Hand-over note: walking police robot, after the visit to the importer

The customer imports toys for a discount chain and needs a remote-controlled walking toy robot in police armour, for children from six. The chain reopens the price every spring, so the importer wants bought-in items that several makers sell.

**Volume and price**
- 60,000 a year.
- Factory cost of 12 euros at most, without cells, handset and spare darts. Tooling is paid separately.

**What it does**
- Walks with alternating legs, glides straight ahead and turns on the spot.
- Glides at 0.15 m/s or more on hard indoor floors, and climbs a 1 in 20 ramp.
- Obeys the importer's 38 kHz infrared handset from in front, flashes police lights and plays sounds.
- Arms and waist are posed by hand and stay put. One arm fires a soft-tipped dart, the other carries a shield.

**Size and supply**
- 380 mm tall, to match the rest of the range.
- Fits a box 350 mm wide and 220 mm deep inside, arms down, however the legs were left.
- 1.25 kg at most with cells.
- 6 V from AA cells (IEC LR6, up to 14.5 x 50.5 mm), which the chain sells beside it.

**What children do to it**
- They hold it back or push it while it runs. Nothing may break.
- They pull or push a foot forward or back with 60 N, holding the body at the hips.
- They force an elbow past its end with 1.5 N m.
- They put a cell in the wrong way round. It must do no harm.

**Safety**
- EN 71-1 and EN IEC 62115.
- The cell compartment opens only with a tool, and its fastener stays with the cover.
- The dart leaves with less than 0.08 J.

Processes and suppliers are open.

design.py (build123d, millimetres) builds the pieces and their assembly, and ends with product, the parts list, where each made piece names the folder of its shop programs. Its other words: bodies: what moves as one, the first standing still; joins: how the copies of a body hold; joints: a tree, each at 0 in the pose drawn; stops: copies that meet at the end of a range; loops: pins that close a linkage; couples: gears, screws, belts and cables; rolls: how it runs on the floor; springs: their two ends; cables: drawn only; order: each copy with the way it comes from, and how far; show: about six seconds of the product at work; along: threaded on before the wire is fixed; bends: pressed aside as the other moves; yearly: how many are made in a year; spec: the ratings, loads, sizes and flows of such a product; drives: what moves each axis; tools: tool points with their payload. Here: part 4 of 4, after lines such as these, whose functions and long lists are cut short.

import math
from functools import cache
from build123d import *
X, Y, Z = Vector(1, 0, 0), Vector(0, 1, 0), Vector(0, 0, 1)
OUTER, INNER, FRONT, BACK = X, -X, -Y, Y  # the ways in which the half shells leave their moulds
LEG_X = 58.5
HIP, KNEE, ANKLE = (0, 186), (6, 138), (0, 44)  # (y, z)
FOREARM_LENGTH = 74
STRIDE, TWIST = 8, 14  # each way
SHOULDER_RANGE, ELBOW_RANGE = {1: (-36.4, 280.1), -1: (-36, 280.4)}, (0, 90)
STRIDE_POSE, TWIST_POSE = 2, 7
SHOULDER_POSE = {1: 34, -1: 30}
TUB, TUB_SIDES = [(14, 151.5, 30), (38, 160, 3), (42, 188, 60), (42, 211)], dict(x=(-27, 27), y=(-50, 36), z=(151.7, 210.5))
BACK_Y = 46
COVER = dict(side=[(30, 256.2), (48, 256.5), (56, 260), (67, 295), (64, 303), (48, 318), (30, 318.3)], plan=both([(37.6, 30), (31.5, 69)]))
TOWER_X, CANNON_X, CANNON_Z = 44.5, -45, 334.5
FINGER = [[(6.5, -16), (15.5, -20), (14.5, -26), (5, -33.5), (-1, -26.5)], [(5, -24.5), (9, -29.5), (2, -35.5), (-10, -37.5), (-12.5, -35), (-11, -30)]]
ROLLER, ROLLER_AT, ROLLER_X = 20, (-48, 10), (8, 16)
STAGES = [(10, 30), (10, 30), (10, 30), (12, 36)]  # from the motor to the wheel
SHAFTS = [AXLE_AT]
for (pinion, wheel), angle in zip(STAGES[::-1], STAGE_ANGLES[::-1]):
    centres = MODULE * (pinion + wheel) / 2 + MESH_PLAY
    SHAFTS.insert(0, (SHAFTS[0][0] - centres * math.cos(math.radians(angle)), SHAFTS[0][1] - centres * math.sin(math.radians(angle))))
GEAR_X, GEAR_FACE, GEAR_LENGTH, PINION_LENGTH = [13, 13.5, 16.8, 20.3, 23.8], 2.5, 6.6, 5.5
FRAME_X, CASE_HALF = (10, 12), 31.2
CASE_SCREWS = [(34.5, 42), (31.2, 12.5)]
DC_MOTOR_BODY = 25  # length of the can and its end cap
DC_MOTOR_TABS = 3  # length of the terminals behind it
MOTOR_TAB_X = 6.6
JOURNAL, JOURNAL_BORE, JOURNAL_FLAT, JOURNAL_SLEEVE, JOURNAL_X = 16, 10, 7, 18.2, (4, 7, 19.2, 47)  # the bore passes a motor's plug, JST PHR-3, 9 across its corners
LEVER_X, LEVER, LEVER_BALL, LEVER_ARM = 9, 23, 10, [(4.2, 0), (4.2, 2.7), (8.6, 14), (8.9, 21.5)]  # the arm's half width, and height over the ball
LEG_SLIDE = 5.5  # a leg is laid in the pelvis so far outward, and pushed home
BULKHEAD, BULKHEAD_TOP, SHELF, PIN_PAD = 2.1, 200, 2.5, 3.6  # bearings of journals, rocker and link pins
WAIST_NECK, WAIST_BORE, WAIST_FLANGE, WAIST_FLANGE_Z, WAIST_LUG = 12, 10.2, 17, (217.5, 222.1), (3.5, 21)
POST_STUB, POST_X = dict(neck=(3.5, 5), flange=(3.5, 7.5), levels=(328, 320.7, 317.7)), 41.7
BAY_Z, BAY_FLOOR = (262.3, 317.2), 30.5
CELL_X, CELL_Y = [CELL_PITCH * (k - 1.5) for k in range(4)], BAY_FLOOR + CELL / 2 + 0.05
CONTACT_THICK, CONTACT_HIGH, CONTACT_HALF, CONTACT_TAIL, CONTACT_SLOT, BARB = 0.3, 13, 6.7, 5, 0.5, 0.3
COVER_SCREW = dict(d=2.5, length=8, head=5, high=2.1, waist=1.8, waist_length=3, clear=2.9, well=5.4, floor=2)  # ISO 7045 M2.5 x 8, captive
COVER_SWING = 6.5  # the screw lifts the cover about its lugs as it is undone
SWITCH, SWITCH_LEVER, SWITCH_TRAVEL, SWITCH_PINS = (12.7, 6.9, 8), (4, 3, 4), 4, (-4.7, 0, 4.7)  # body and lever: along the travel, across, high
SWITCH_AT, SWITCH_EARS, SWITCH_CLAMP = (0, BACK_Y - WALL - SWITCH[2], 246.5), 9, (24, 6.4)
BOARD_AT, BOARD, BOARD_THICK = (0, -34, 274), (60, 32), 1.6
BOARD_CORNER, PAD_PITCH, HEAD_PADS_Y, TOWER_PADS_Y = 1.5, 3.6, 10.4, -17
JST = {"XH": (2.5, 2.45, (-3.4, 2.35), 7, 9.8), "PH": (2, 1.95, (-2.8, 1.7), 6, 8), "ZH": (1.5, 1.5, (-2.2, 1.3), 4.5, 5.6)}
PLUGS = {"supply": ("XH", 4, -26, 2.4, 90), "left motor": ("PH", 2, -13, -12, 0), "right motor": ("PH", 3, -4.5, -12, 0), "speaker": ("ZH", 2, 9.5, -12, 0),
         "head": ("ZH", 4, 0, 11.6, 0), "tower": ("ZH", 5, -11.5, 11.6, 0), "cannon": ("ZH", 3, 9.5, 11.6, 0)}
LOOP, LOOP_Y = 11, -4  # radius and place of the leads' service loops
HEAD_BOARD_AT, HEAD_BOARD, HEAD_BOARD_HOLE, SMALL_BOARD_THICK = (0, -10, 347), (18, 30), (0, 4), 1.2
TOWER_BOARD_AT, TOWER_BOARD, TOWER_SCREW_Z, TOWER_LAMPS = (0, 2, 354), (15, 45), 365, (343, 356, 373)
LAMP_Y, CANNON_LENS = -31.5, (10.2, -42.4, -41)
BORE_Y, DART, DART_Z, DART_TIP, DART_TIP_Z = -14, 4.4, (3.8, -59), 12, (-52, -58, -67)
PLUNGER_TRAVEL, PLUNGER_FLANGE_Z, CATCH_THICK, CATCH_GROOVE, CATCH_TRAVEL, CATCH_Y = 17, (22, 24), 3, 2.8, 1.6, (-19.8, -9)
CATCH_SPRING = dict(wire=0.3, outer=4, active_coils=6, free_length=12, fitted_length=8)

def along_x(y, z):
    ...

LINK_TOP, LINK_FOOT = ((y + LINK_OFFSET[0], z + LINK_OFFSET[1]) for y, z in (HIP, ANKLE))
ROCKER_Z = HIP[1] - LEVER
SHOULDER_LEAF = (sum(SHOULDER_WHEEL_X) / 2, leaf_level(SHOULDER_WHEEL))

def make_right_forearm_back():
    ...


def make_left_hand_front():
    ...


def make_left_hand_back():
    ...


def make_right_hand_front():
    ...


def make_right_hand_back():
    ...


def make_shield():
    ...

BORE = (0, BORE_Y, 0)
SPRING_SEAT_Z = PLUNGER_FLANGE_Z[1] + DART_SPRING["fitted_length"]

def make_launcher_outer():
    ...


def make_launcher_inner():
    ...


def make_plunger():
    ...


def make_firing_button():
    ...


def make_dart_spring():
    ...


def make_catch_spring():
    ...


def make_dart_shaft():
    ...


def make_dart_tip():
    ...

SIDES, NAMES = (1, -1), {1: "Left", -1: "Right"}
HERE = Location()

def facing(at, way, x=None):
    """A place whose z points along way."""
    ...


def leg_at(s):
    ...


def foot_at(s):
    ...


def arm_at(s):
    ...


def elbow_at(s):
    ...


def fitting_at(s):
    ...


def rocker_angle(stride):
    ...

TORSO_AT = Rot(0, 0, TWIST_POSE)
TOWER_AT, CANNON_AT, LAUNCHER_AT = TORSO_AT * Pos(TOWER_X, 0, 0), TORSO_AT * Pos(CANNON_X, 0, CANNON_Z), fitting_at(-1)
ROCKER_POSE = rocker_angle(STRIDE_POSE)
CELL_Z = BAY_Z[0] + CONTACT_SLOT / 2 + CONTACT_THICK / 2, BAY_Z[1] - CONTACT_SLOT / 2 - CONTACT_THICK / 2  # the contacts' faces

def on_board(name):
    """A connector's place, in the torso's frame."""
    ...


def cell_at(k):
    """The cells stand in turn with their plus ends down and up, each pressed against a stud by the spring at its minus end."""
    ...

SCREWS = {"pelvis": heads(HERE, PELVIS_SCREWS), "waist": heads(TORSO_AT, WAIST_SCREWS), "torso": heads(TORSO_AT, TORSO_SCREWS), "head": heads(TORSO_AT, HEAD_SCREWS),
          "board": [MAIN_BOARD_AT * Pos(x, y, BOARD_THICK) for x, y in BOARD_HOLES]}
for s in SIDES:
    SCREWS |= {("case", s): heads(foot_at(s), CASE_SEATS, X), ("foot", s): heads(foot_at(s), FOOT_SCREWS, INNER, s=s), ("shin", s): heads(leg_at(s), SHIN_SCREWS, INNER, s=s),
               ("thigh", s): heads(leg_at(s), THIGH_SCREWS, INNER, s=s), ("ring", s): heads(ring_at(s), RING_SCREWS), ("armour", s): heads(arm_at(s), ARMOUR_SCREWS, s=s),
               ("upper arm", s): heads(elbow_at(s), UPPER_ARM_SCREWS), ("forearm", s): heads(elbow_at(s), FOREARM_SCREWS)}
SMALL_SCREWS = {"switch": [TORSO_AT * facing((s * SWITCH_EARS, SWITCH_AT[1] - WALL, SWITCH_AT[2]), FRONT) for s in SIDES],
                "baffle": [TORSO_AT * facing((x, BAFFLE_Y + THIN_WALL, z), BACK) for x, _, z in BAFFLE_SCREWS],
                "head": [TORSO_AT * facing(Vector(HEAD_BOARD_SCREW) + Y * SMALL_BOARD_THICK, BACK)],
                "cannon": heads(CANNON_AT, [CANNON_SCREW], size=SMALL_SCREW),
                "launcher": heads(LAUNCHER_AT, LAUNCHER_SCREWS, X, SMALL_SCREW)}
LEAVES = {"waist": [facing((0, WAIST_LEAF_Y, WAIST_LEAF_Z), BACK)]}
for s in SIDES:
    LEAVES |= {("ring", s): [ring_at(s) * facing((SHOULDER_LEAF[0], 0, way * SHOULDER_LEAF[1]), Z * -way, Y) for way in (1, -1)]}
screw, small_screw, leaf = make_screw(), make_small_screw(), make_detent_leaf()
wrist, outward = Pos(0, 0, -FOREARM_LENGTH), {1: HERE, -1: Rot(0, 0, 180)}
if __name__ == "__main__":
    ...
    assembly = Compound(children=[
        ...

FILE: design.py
        elbow_at(-1) * make_right_forearm_back(),  # Right forearm back-1
        elbow_at(1) * wrist * make_left_hand_front(),  # Left hand front-1
        elbow_at(1) * wrist * make_left_hand_back(),  # Left hand back-1
        elbow_at(-1) * wrist * make_right_hand_front(),  # Right hand front-1
        elbow_at(-1) * wrist * make_right_hand_back(),  # Right hand back-1
        fitting_at(1) * make_shield(),  # Shield-1
        LAUNCHER_AT * make_launcher_outer(),  # Launcher outer-1
        LAUNCHER_AT * make_launcher_inner(),  # Launcher inner-1
        LAUNCHER_AT * make_firing_button(),  # Firing button-1
        LAUNCHER_AT * facing((0, CATCH_Y[1], 0), Y) * make_catch_spring(),  # Catch spring-1
        LAUNCHER_AT * Pos(BORE) * make_plunger(),  # Plunger-1
        LAUNCHER_AT * Pos(0, BORE_Y, PLUNGER_FLANGE_Z[1]) * make_dart_spring(),  # Dart spring-1
        LAUNCHER_AT * Pos(BORE) * make_dart_shaft(),  # Dart shaft-1
        LAUNCHER_AT * Pos(0, BORE_Y, DART_Z[1]) * make_dart_tip(),  # Dart tip-1
        *[at * leaf for places in LEAVES.values() for at in places],  # Detent leaf
        *[at * screw for places in SCREWS.values() for at in places],  # Screw
        *[at * small_screw for places in SMALL_SCREWS.values() for at in places],  # Small screw
    ])


# ======== the product ========
NAVY, GREY, NATURAL = "#262b42 plastic", "#94939a plastic", "#f1eee4 plastic"
HANDED = lambda *names: [f"{NAMES[s]} {name}" for s in SIDES for name in names]
MADE = [("ABS", NAVY, ["Pelvis front", "Pelvis back", "Torso front", "Torso back", "Battery cover", "Head front", "Head back", "Tower front", "Tower back", "Hip pod", "Sole", "Speaker baffle", "Upper arm front", "Upper arm back",
                       *HANDED("foot outer", "foot inner", "shin outer", "shin inner", "armour front", "armour back", "forearm front", "forearm back")]),
        ("ABS", GREY, ["Waist front", "Waist back", "Shoulder ring front", "Shoulder ring back", "Shield", "Launcher outer", "Launcher inner", "Firing button", "Dart shaft",
                       *HANDED("thigh outer", "thigh inner", "hand front", "hand back")]),
        ("ABS", "#787c8e plastic", ["Instep plate", "Heel plate"]), ("ABS", "#f2621c plastic", ["Knee cap"]), ("ABS", "silver paint", ["Cannon front", "Cannon back"]),
        ("ABS", NATURAL, ["Gear frame", "Gear cover", "Motor cover", "Hip journal", "Switch clamp"]),
        ("acetal (POM)", NATURAL, ["Motor pinion", "Reduction gear", "Third gear", "Output gear", "Clutch hub", "Wheel", "Toe roller", "Leg link", "Rocker", "Detent leaf", "Elbow leaf", "Shoulder axle", "Elbow axle", "Plunger"]),
        ("PC", "#8c1224 plastic", ["Visor", "Red lens"]), ("PC", "#1c3fc0 plastic", ["Blue lens"]), ("PC", "#e4e6ee plastic", ["White lens"]), ("PC", "clear", ["Cannon lens"]),
        ("TPE", "black rubber", ["Tyre"]), ("TPE", "#d8222a plastic", ["Dart tip"]),
        ("cold-heading steel C10C", "nickel", ["Pivot pin", "Gear shaft"]), ("bolt steel 23MnB4", "nickel", ["Link pin", "Axle"]), ("spring steel", "steel", ["Clutch spring", "Dart spring", "Catch spring"]),
        ("spring steel", "nickel", ["Cell spring"]), ("steel DC01", "nickel", ["Bridge contact", "End contact"]), ("FR4", "green", ["Main board", "Head board", "Tower board"])]
PIECES = {name: {"folder": name.lower().replace(" ", "_"), "material": material, "finish": finish} for material, finish, names in MADE for name in names}
for name in ("Detent leaf", "Elbow leaf"):
    PIECES[name]["flexible"] = True
MOTOR_UNIT, SWITCH_UNIT, SPEAKER_UNIT = "small brushed DC motor 130, 6 V, 12500 rpm, with knurled shaft and suppression capacitor", "slide switch SPDT, 12.7 x 6.9, 4 mm travel, lever 4, 3 A", "small loudspeaker 36 x 5.5, 8 ohm, 0.5 W"
PIECES |= {"Motor": {"bought": MOTOR_UNIT, "material": "steel", "finish": "zinc steel", "grams": 16.6}, "Motor shaft": {"bought": MOTOR_UNIT, "material": "steel", "finish": "steel", "grams": 0.27},
           "Switch": {"bought": SWITCH_UNIT, "material": "zinc steel", "finish": "zinc steel", "grams": 1.54}, "Switch lever": {"bought": SWITCH_UNIT, "material": "pom", "finish": "black plastic", "grams": 0.3},
           "Speaker basket": {"bought": SPEAKER_UNIT, "material": "zinc steel", "finish": "zinc steel", "grams": 8.5},
           "Speaker cone": {"bought": SPEAKER_UNIT, "material": "paper or polyester film", "finish": "black", "grams": 0.26, "flexible": True},
           "Speaker gasket": {"bought": SPEAKER_UNIT, "material": "grey board", "finish": "grey", "grams": 0.15},
           "Speaker terminals": {"bought": SPEAKER_UNIT, "material": "epoxy board with solder pads", "finish": "green", "grams": 0.057},
           "Lamp": {"bought": "LED 5"}, "Cell": {"bought": "CELL AA"}, "Screw": {"bought": "TAPPING 2.6x8"}, "Small screw": {"bought": "TAPPING 2x6"},
           "Tower screw": {"bought": "TAPPING 2x8"}, "Washer": {"bought": "ISO7089 M3"}, "Insert": {"bought": "INSERT M2.5x5.7"},
           "Cover screw": {"bought": "captive pan head screw M2.5 x 8, waisted, cross recess", "material": "steel", "finish": "nickel", "grams": 0.5,
                           "threads": [{"male": True, "d": COVER_SCREW["d"], "pitch": 0.45, "from": [0, 0, -COVER_SCREW["waist_length"]], "to": [0, 0, -COVER_SCREW["length"]]}]},
           "Retainer": {"bought": "nylon retaining washer for M2.5, 2.1 x 5 x 0.5", "material": "PA6", "finish": NATURAL, "grams": 0.01, "flexible": True}}
CONNECTOR_NAMES = {name: f"{name.capitalize()} connector" for name in PLUGS}
PIECES |= {CONNECTOR_NAMES[name]: {"bought": f"JST {series} connector, {pins} pins, top-entry socket and crimp plug", "material": "PA6", "finish": NATURAL, "grams": round(0.03 * pins * JST[series][0] ** 2, 2)}
           for name, (series, pins, *_) in PLUGS.items()}


def spot(at, point=(0, 0, 0)):
    return [round(c, 4) for c in (at * Pos(*point)).position]


def way(at, direction):
    return [round(c, 6) for c in (at * Pos(*direction)).position - at.position]


def numbered(name, table, *keys):
    """The copies of a piece that stand under these keys of its table of places."""
    owners = [key for key, places in table.items() for _ in places]
    return [f"{name}-{k}" for k, key in enumerate(owners, 1) if key in keys]


def screws(*keys):
    return numbered("Screw", SCREWS, *keys)


def small_screws(*keys):
    return numbered("Small screw", SMALL_SCREWS, *keys)


def leaves(*keys):
    return numbered("Detent leaf", LEAVES, *keys)


def copies(s, names):
    """One side's copies: "foot outer" is a handed piece, "Sole" has one copy a side, "Knee cap 1/2" is the first of two a side, "Knee cap */2" both."""
    found = []
    for name in names.split(", "):
        if name[0].islower():
            found.append(f"{NAMES[s]} {name}-1")
        else:
            name, which, count = (name[:-4], name[-3], int(name[-1])) if "/" in name else (name, "*", 1)
            found += [f"{name}-{k + count * (s < 0)}" for k in range(1, count + 1) if which in ("*", str(k))]
    return found


def single(names):
    return [f"{name}-1" for name in names.split(", ")]


def hinge(name, on, moves, at, point, axis, **more):
    return {"name": name, "type": "hinge", "on": on, "moves": moves, "at": spot(at, point), "axis": way(at, axis), **more}


def slide(name, on, at, point, axis, travel, **more):
    return {"name": name, "type": "slide", "on": on, "moves": name, "at": spot(at, point), "axis": way(at, axis), "range": [0, travel], **more}


def put(what, at=None, direction=None, travel=60):
    step = {"put": [what] if isinstance(what, str) else what}
    return step if at is None else step | {"from": way(at, direction), "travel": travel}


def each(what, *how):
    return [put(copy, *how) for copy in what]


def group(name, *steps):
    return {"group": name, "steps": list(steps)}


SPEAKER, CONNECTORS = single("Speaker basket, Speaker cone, Speaker gasket, Speaker terminals"), [f"{name}-1" for name in CONNECTOR_NAMES.values()]
CELLS, CELL_SPRINGS = ([f"{name}-{k}" for k in (1, 2, 3, 4)] for name in ("Cell", "Cell spring"))
SPRUNG_CONTACTS = ["Bridge contact-1", "Bridge contact-2", "Bridge contact-3", "End contact-2"]  # at the minus ends of the four cells
CONTACTS = ["End contact-1", *SPRUNG_CONTACTS]
BODIES = {"pelvis": single("Pelvis front, Pelvis back") + screws("pelvis") + leaves("waist"), "rocker": single("Rocker"),
          "torso": single("Waist front, Waist back, Torso front, Torso back, Battery cover, Cover screw, Retainer, Insert, Switch, Switch clamp, Speaker baffle, Main board, Head front, Head back, Visor, Head board, "
                          "Tower front, Tower back, White lens, Blue lens, Red lens, Tower board, Tower screw, Cannon front, Cannon back, Cannon lens, Lamp")
          + SPEAKER + CONNECTORS + CONTACTS + CELL_SPRINGS + CELLS + screws("waist", "torso", "head", "board") + small_screws("switch", "baffle", "head", "cannon"),
          "power switch": single("Switch lever"), "firing button": single("Firing button"), "plunger": single("Plunger"), "dart": single("Dart shaft, Dart tip")}
JOINS = [*([contact, "Torso back-1", "press"] for contact in CONTACTS), *([spring, contact, "solder"] for spring, contact in zip(CELL_SPRINGS, SPRUNG_CONTACTS)), ["Insert-1", "Torso back-1", "press"],
         *([plug, "Main board-1", "solder"] for plug in CONNECTORS), ["Visor-1", "Head front-1", "glue"], ["Cannon lens-1", "Cannon front-1", "glue"], ["Lamp-1", "Cannon front-1", "glue"],
         ["Dart tip-1", "Dart shaft-1", "overmould"],
         *([f"{colour} lens-1", "Tower front-1", "glue"] for colour in ("White", "Blue", "Red")), ["Shield-1", "Left forearm front-1", "glue"], ["Launcher inner-1", "Right forearm front-1", "glue"]]
JOINTS = [hinge("waist", "pelvis", "torso", HERE, (0, 0, WAIST_FLANGE_Z[1]), Z, range=[-TWIST - TWIST_POSE, TWIST - TWIST_POSE], holds_by=[*leaves("waist"), "Waist front-1"]),
          hinge("rocker", "pelvis", "rocker", HERE, (0, 0, ROCKER_Z), Z, range=[rocker_angle(end) - ROCKER_POSE for end in (-STRIDE, STRIDE)]),
          slide("power switch", "torso", TORSO_AT, SWITCH_AT, -X, SWITCH_TRAVEL, holds_by=single("Switch lever, Switch"))]
STOPS = [{"joint": "waist", "at": end - TWIST_POSE, "between": single("Waist back, Pelvis back")} for end in (-TWIST, TWIST)]
LOOPS, COUPLES, DRIVES, WHEELS, ORDER = [], [], [], [], []
BENDS = [[*leaves("waist"), "Waist front-1"]]
SPRINGS = [{"copy": "Catch spring-1", "from": ["right forearm", spot(LAUNCHER_AT, (0, CATCH_Y[1] + CATCH_SPRING["fitted_length"], 0))], "to": ["firing button", spot(LAUNCHER_AT, (0, CATCH_Y[1], 0))]},
           {"copy": "Dart spring-1", "from": ["right forearm", spot(LAUNCHER_AT, (0, BORE_Y, SPRING_SEAT_Z))], "to": ["plunger", spot(LAUNCHER_AT, (0, BORE_Y, PLUNGER_FLANGE_Z[1]))]}]

for s in SIDES:
    side, own, foot, elbow, arm, out, inward = NAMES[s].lower(), lambda names: copies(s, names), foot_at(s), elbow_at(s), arm_at(s), X * s, X * -s
    train = [f"{side} {name}" for name in ("rotor", "first gear", "second gear", "third gear", "wheel")]
    gears = own("Motor pinion, Reduction gear */2, Third gear, Output gear")
    BODIES["torso"] += own("Shoulder ring front, Shoulder ring back") + screws(("ring", s)) + leaves(("ring", s))
    BODIES |= {f"{side} leg": own("thigh outer, thigh inner, shin outer, shin inner, Hip journal, Hip pod, Knee cap */2") + screws(("thigh", s), ("shin", s)), f"{side} link": own("Leg link, Link pin"),
               f"{side} foot": own("foot outer, foot inner, Sole, Instep plate, Heel plate */2, Pivot pin */3, Gear frame, Gear cover, Motor cover, Motor, Gear shaft */3") + screws(("foot", s), ("case", s)),
               train[0]: own("Motor shaft, Motor pinion"), **{name: [gear] for name, gear in zip(train[1:4], gears[1:4])},
               train[4]: own("Output gear, Clutch hub, Clutch spring, Washer, Axle, Wheel, Tyre"),  # the output gear slips on the hub when the wheel is blocked
               f"{side} outer roller": own("Toe roller 1/2"), f"{side} inner roller": own("Toe roller 2/2"),
               f"{side} arm": own("armour front, armour back, Shoulder axle, Upper arm front, Upper arm back, Elbow leaf") + screws(("armour", s), ("upper arm", s)),
               f"{side} forearm": own("forearm front, forearm back, Elbow axle, hand front, hand back") + screws(("forearm", s))
               + (single("Shield") if s > 0 else single("Launcher outer, Launcher inner, Catch spring, Dart spring") + small_screws("launcher"))}
    JOINS += [[*own(names), "glue"] for names in ("Hip journal, thigh inner", "Hip pod, thigh outer", "Instep plate, foot outer", "Heel plate 1/2, foot outer", "Heel plate 2/2, foot inner", "hand front, hand back",
                                                   "Knee cap 1/2, shin outer", "Knee cap 2/2, shin inner")]
    JOINS += [[*own(names), "press"] for names in ("Motor pinion, Motor shaft", "Clutch hub, Axle", "Wheel, Axle", "Tyre, Wheel", "Leg link, Link pin")]  # the tyre is stretched over the rim's bead
    stride = [-STRIDE - s * STRIDE_POSE, STRIDE - s * STRIDE_POSE]
    JOINTS += [hinge(f"{side} hip", "pelvis", f"{side} leg", HERE, (s * JOURNAL_X[2], *HIP), X, range=stride, holds_by="load"),  # the driven feet swing the legs, and their gearing holds them
               hinge(f"{side} ankle", f"{side} leg", f"{side} foot", foot, along_x(*ANKLE), -X, range=stride),
               hinge(f"{side} link", "pelvis", f"{side} link", HERE, (s * (TUB_SIDES["x"][1] - PIN_PAD / 2), *LINK_TOP), X, range=stride),
               *(hinge(name, f"{side} foot", name, foot, (GEAR_X[k], *SHAFTS[k]), X) for k, name in enumerate(train)),
               *(hinge(f"{side} {name} roller", f"{side} foot", f"{side} {name} roller", foot, (x * sum(ROLLER_X) / 2, *ROLLER_AT), X) for name, x in (("outer", s), ("inner", -s))),
               hinge(f"{side} shoulder", "torso", f"{side} arm", arm, (s * SHOULDER_LEAF[0], 0, 0), -X, range=[end - SHOULDER_POSE[s] for end in SHOULDER_RANGE[s]],
                     after={"waist": -TWIST_POSE, f"{side} elbow": ELBOW_RANGE[1]}, holds_by=[leaves(("ring", s))[0], *own("Shoulder axle")]),
               hinge(f"{side} elbow", f"{side} arm", f"{side} forearm", elbow, (0, 0, 0), -X, range=list(ELBOW_RANGE), holds_by=own("Elbow leaf, Elbow axle"))]
    STOPS += [{"joint": f"{side} hip", "at": end, "between": own("thigh inner, Link pin")} for end in stride]
    STOPS += [{"joint": f"{side} elbow", "at": end, "between": own("forearm front, Upper arm front")} for end in ELBOW_RANGE]
    STOPS += [{"joint": f"{side} shoulder", "at": end - SHOULDER_POSE[s], "between": own(f"{piece}, Hip pod")} for end, piece in zip(SHOULDER_RANGE[s], ("forearm back", "hand front"))]
    LOOPS += [{"between": [f"{side} link", f"{side} foot"], "at": spot(foot, along_x(*LINK_FOOT)), "axis": [1, 0, 0]},
              {"between": ["rocker", f"{side} leg"], "type": "slot", "at": spot(leg_at(s), (s * (LEVER_X - LEG_X), HIP[0], ROCKER_Z)),  # the ball moves outward and upward in its fork
               "axis": way(Rot(0, 0, ROCKER_POSE), Vector(-s * LEVER_X, 0, LEVER).normalized()), "along": way(Rot(0, 0, ROCKER_POSE), Vector(s * LEVER, 0, LEVER_X).normalized())}]
    COUPLES += [{"follows": train[k], "drive": train[k + 1], "ratio": -STAGES[k][1] / STAGES[k][0], "between": gears[k:k + 2]} for k in (3, 2, 1, 0)]
    DRIVES += [{"joint": train[4], "by": own("Motor, Motor shaft"), "rated": 0.04, "peak": 0.08, "speed": 720}]  # the clutch slips at the peak
    WHEELS += [[train[4], *own("Tyre")], [f"{side} outer roller", *own("Toe roller 1/2")], [f"{side} inner roller", *own("Toe roller 2/2")]]
    BENDS += [*([leaf, *own("Shoulder axle")] for leaf in leaves(("ring", s))), own("Elbow leaf, Elbow axle")]
    ORDER += [group(f"{side} drive", put(own("Gear frame")), put(own("Motor, Motor shaft"), foot, -X), put(own("Motor cover"), foot, -X), put(own("Wheel"), foot, -X), put(own("Tyre"), foot, -X),
                    put(own("Gear shaft */3"), foot, X), *each([*gears[:4], *own("Axle, Washer, Clutch spring, Output gear, Clutch hub, Gear cover")], foot, X), put(screws(("case", s)), foot, X)),
              group(f"{side} rollers", put(own("Sole")), put(own("Toe roller */2"), foot, Z), put(own("Pivot pin 1/3"), foot, inward, 90)),
              group(f"{side} link", put(own("Leg link")), put(own("Link pin"), foot, inward)),
              group(f"{side} leg", put(own("foot outer")),
                    *each([*[f"@{side} drive", f"@{side} rollers"][::s], *own("Instep plate, Pivot pin 2/3, Pivot pin 3/3, shin outer, thigh outer"), f"@{side} link", *own("thigh inner, Hip journal")], foot, inward, 110),
                    put(screws(("thigh", s)), foot, inward), put(own("shin inner"), foot, inward, 110), put(screws(("shin", s)), foot, inward), put(own("foot inner"), foot, inward, 110), put(screws(("foot", s)), foot, inward, 80),
                    put(own("Hip pod, Knee cap 1/2, Heel plate 1/2"), foot, out), put(own("Knee cap 2/2, Heel plate 2/2"), foot, inward)),
              group(f"{side} hand", put(own("hand front")), put(own("hand back"), elbow, BACK)),
              group(f"{side} upper arm", put(own("Upper arm front")), *each([*own("Elbow axle, Elbow leaf, Upper arm back"), *screws(("upper arm", s))], elbow, BACK)),
              group(f"{side} ring", put(own("Shoulder ring front")), *each([*own("Shoulder axle"), *leaves(("ring", s)), *own("Shoulder ring back")], TORSO_AT, BACK), put(screws(("ring", s)), TORSO_AT, BACK)),
              group(f"{side} arm", put(own("forearm front")), *each([f"@{side} hand", f"@{side} upper arm", *own("forearm back")], elbow, BACK), put(screws(("forearm", s)), elbow, BACK),
                    put(own("armour front"), arm, FRONT), *each([f"@{side} ring", *own("armour back")], arm, BACK, 80), put(screws(("armour", s)), arm, BACK))]
JOINTS += [slide("firing button", "right forearm", LAUNCHER_AT, (0, CATCH_Y[0], 0), Y, CATCH_TRAVEL),
           slide("dart", "right forearm", LAUNCHER_AT, BORE, -Z, 62, comes_out=True, after={"firing button": CATCH_TRAVEL}, holds_by=single("Firing button, Dart shaft")),
           slide("plunger", "right forearm", LAUNCHER_AT, (0, BORE_Y, PLUNGER_FLANGE_Z[0]), -Z, PLUNGER_TRAVEL, after={"firing button": CATCH_TRAVEL, "dart": 62})]
STOPS += [{"joint": "plunger", "at": PLUNGER_TRAVEL, "between": single("Plunger, Launcher outer")}, {"joint": "firing button", "at": CATCH_TRAVEL, "between": single("Firing button, Launcher outer")}]
ORDER += [group("waist", put("Waist front-1"), put("Waist back-1", TORSO_AT, BACK), put(screws("waist"), TORSO_AT, BACK)),
          group("pelvis front", put("Pelvis front-1"), put(leaves("waist"), HERE, BACK)),
          group("main board", put("Main board-1"), put(CONNECTORS, TORSO_AT, BACK)),
          group("chest", put("Torso front-1"), put(SPEAKER, TORSO_AT, BACK, 80), put("Speaker baffle-1", TORSO_AT, BACK, 80), put(small_screws("baffle"), TORSO_AT, BACK),
                put("@main board", TORSO_AT, BACK, 80), put(screws("board"), TORSO_AT, BACK)),
          *(group(f"contact {k}", put(contact), put(spring, cell_at(k - 1), Z)) for k, (spring, contact) in enumerate(zip(CELL_SPRINGS, SPRUNG_CONTACTS), 1)),
          group("back", put("Torso back-1"), put("Insert-1", TORSO_AT, BACK), put(single("Switch, Switch lever"), TORSO_AT, FRONT), put("Switch clamp-1", TORSO_AT, FRONT), put(small_screws("switch"), TORSO_AT, FRONT),
                *each([CONTACTS[0], *(f"@contact {k}" for k in (1, 2, 3, 4))], TORSO_AT, BACK)),
          group("cover", put("Battery cover-1"), put("Cover screw-1", TORSO_AT, BACK), put("Retainer-1", TORSO_AT, FRONT)),
          group("head", put("Head front-1"), *each(["Visor-1", "Head board-1", *small_screws("head"), "Head back-1"], TORSO_AT, BACK), put(screws("head"), TORSO_AT, BACK)),
          group("tower", put("Tower front-1"), *each(single("White lens, Blue lens, Red lens"), TORSO_AT, FRONT), *each(single("Tower board, Tower back, Tower screw"), TORSO_AT, BACK)),
          group("cannon", put("Cannon front-1"), put("Cannon lens-1", TORSO_AT, FRONT), *each([*single("Lamp, Cannon back"), *small_screws("cannon")], TORSO_AT, BACK)),
          group("launcher", put("Launcher outer-1"), *each(single("Firing button, Catch spring, Plunger, Dart spring, Launcher inner"), LAUNCHER_AT, X), put(small_screws("launcher"), LAUNCHER_AT, X)),
          group("dart", put("Dart shaft-1"), put("Dart tip-1", LAUNCHER_AT, -Z)),
          put("Pelvis back-1"), put("Rocker-1", HERE, FRONT), *({"put": [f"@{NAMES[s].lower()} leg"], "path": [way(HERE, X * s * LEG_SLIDE), way(HERE, FRONT * 120)]} for s in SIDES),
          put("@waist", HERE, FRONT, 80), put("@pelvis front", HERE, FRONT, 90),
          put(screws("pelvis"), HERE, BACK, 90), put("@back", TORSO_AT, BACK, 90), *each(["@head", "@tower", "@cannon", "@left arm", "@right arm", "@chest"], TORSO_AT, FRONT, 120), put(screws("torso"), TORSO_AT, BACK, 80),
          put(CELLS, TORSO_AT, BACK),
          {"put": ["@cover"], "turn": {"at": spot(TORSO_AT, (0, BACK_Y, COVER["side"][0][1])), "axis": way(TORSO_AT, -X), "angle": COVER_SWING}, "path": [way(TORSO_AT, Z * 1.8), way(TORSO_AT, BACK * 30)]},
          put("Shield-1", fitting_at(1), X), put("@launcher", LAUNCHER_AT, -X), put("@dart", LAUNCHER_AT, -Z, 70) | {"aside": {"Firing button-1": way(LAUNCHER_AT, Y * CATCH_TRAVEL)}}]


def lead(colour, diameter, *runs):
    """A wire through runs of (body, frame, points); a point may be followed by the wire's direction there."""
    stops = [(body, Vector(spot(at, point[:3])), Vector(way(at, point[3])) if point[3:] else None) for body, at, *points in runs for point in points]
    through = [[body, list(point), [round(c, 4) for c in (heading or stops[k + 1][1] - stops[k - 1][1]).normalized()]] for k, (body, point, heading) in enumerate(stops)]
    return {"d": diameter, "finish": f"{colour} plastic", "through": through}


def from_plug(name, pin):
    """A wire's start in its plug on the main board, in the torso's frame."""
    series, pins = PLUGS[name][:2]
    pitch, mated = JST[series][0], JST[series][-1]
    return [(*spot(on_board(name), ((pin - (pins - 1) / 2) * pitch, 0, high)), Y) for high in (mated, mated + 3)]


def service_loop(x, z, drift, quarters):
    """Slack in the torso, so that a lead is plugged in with the chest lying beside the back: it starts toward the back, turns upward, and drifts sideways in a whole turn."""
    turns = [k * math.pi / 2 for k in range(quarters + 1)]
    return [(x + drift * a / math.tau, LOOP_Y + LOOP * math.sin(a), z + LOOP * (1 - math.cos(a)), Vector(drift / math.tau / LOOP, math.cos(a), math.sin(a))) for a in turns]


def looped(name, pin, drift, quarters):
    x, _, z, _ = (start := from_plug(name, pin))[0]
    return [*start, *service_loop(x, z, drift, quarters)]


def from_supply(pin):
    """The supply's four wires leave their upright plug and lie side by side in the loop."""
    return [*from_plug("supply", pin), *service_loop(28 + 1.3 * (1, 0, 2, 3)[pin], BOARD_AT[2] + PLUGS["supply"][3], -6, 4)]


# Rails: four AA cells in series give 6 V, 2 A with both motors stalled. They reach the main board at J1 (20 to 28 AWG, 3 A), pass a 1.1 A resettable fuse, go out through J1 to the slide switch,
# the only hard stop, and back, pass a Schottky diode, and feed the MX1508 H-bridges (1.5 A each) and the 3.3 V, 0.4 A low-dropout regulator.
# 6 V: left motor on J2, right motor on J3 (2 A), 26 AWG through waist, hip journal, leg and ankle; there are no brakes or encoders. The cannon lamp is on J7, switched by a transistor.
# 3.3 V: controller, sound memory, amplifier (speaker on J4); eye lamps and infrared receiver on J5, through the neck; tower lamps on J6, through their post; 30 AWG. The controller shuts down on low cells.
POWER_WIRE, FINE_WIRE, CABLES = 1, 0.6, []
for pin, colour in enumerate(("red", "black")):
    o, tail, lug = pin - 0.5, CELL_X[::3][pin], SWITCH_PINS[1 + pin]
    CABLES += [lead(colour, POWER_WIRE, ("torso", TORSO_AT, *from_supply(1 - pin), (17 + tail / 4, 11, 272), (tail, 21, CELL_Z[0], Y), (tail, BAY_FLOOR - CONTACT_TAIL + 0.05, CELL_Z[0], Y))),
               lead("red", POWER_WIRE, ("torso", TORSO_AT, *from_supply(2 + pin), (16 + 2 * pin, 12, 257), (lug, 25, SWITCH_AT[2], Y), (lug, SWITCH_AT[1] - 3.2, SWITCH_AT[2], Y))),
               lead("white", FINE_WIRE, ("torso", TORSO_AT, *from_plug("speaker", pin), (-8 - 2 * o, -20.5, 258.5, -Z), (-7 - 2 * o, -25, 255, -Y), (-5 - 2.5 * o, -34, 255.5, -Y), (-3.2 * o, -44.7, 262.3, Vector(0, -1, 0.3)))),
               lead(("black", "yellow")[pin], FINE_WIRE, ("torso", TORSO_AT, *looped("cannon", 2 * pin, -5, 4), (-22 + o, 8 + o, 299), (-36, o, 317.4, -X), (-POST_X, o, 321.5, Z), (-POST_X, o, 329, Z),
                                                          (CANNON_X + 1.5 - 2 * o, -8, CANNON_Z, -Y), (CANNON_X - 2.5 * o, LAMP_Y + 5, CANNON_Z, -Y)))]
    for s in SIDES:
        side, gap, (y, z) = NAMES[s].lower(), 1.3 * o, SHAFTS[0]
        terminal, end = y + 2 * o * MOTOR_TAB_X, FRAME_X[0] - DC_MOTOR_BODY - DC_MOTOR_TABS
        relief_turn = [(-7 - k + gap, CASE_SCREWS[0][0] + 5.2 * math.sin(a := k * math.pi / 2), CASE_SCREWS[0][1] - 5.2 * math.cos(a), Vector(-0.13, math.cos(a), math.sin(a))) for k in range(5)]  # once round a leg of the motor cover
        CABLES += [lead(colour, POWER_WIRE, ("torso", TORSO_AT, *looped(f"{side} motor", pin, -4.5, 3), (5 + 4.5 * s, -9 + gap, 254), (2 * s, gap, 236, -Z)), ("pelvis", HERE, (2 * s, gap, 212, -Z), (s, gap, 193, -Z)),
                        (f"{side} leg", leg_at(s), (s * (JOURNAL_X[0] + 2 - LEG_X), gap, HIP[1], X * s), (-9.5 * s, gap, HIP[1], X * s), (-4.5 * s, 2 + gap, 179, -Z), (-6.5, 4 + gap, 130, -Z), (-6.5 + gap, 17, 72, -Z)),
                        (f"{side} foot", foot_at(s), (-6.5 + gap, 17, 49, -Z), *relief_turn, (-22 + gap, terminal - 9, 27.5 + gap), (end - 3.5, terminal, z, X), (end, terminal, z, X)))]
for pin, colour in enumerate(("black", "white", "blue", "red")):
    o, (u, v) = pin - 1.5, ((0.45, -0.45), (0.45, 0.45), (-0.45, -0.45), (-0.45, 0.45))[3 - pin]
    pad = (o * PAD_PITCH, HEAD_BOARD_AT[1], HEAD_BOARD_AT[2] + HEAD_PADS_Y)
    CABLES += [lead(colour, FINE_WIRE, ("torso", TORSO_AT, *looped("head", pin, 5.5, 4), (4, 10 + o, 299, Z), (o, 1.5, 315, Z), (o, 1.5, 328, Z), (pad[0], -1, pad[2] - 7, Z), (*pad, -Y))),
               lead(colour, FINE_WIRE, ("torso", TORSO_AT, *looped("tower", pin, 6, 4), (24 - o, 8 + v, 299 + u), (36, v, 317.6 - u, X), (POST_X + u, v, 322, Z), (POST_X + u, v, 328.5, Z), (TOWER_X - 1 + o * 2.6, -2.6, 333.5),
                                        (TOWER_X + o * PAD_PITCH, TOWER_BOARD_AT[1] - SMALL_BOARD_THICK, TOWER_BOARD_AT[2] + TOWER_PADS_Y, Y)))]

product = {
    "name": "Remote-controlled police toy robot",  # without its handset and two spare darts
    "yearly": 60000,
    "pieces": PIECES,
    "bodies": BODIES,
    "joins": JOINS,
    "joints": JOINTS,
    "stops": STOPS,
    "loops": LOOPS,
    "couples": COUPLES,
    "drives": DRIVES,
    "tools": [{"on": f"{NAMES[s]} hand front-1", "at": spot(elbow_at(s), (s * FINGER[1][3][0], 0, FINGER[1][3][1] - FOREARM_LENGTH)), "payload_kg": 0} for s in SIDES],  # fixed claws, which carry nothing
    "bends": BENDS,
    "springs": SPRINGS,
    "cables": CABLES,
    "rolls": {"along": [0, -1, 0], "wheels": WHEELS},
    "order": ORDER,  # gears are greased, and leads soldered, laid in and plugged, before the halves round them are closed
    "show": [{"light": True, "move": {"left hip": -STRIDE - STRIDE_POSE, "roll": 40}, "seconds": 0.8}, {"move": {"left hip": STRIDE - STRIDE_POSE, "roll": 80}, "seconds": 0.8},
             {"move": {"left hip": 0, "roll": 160, "waist": -14, "left elbow": 70, "right shoulder": 58}, "seconds": 1.6}, {"move": {"firing button": CATCH_TRAVEL}, "seconds": 0.4},
             {"move": {"dart": 62}, "seconds": 0.4}, {"move": {"plunger": PLUNGER_TRAVEL}, "seconds": 0.2}, {"move": {"waist": 0, "left shoulder": 45, "right elbow": 50, "right shoulder": 0}, "seconds": 1.6}],
    "spec": {"grams": 1092, "volts": 6, "size": [None, None, 380]},
}
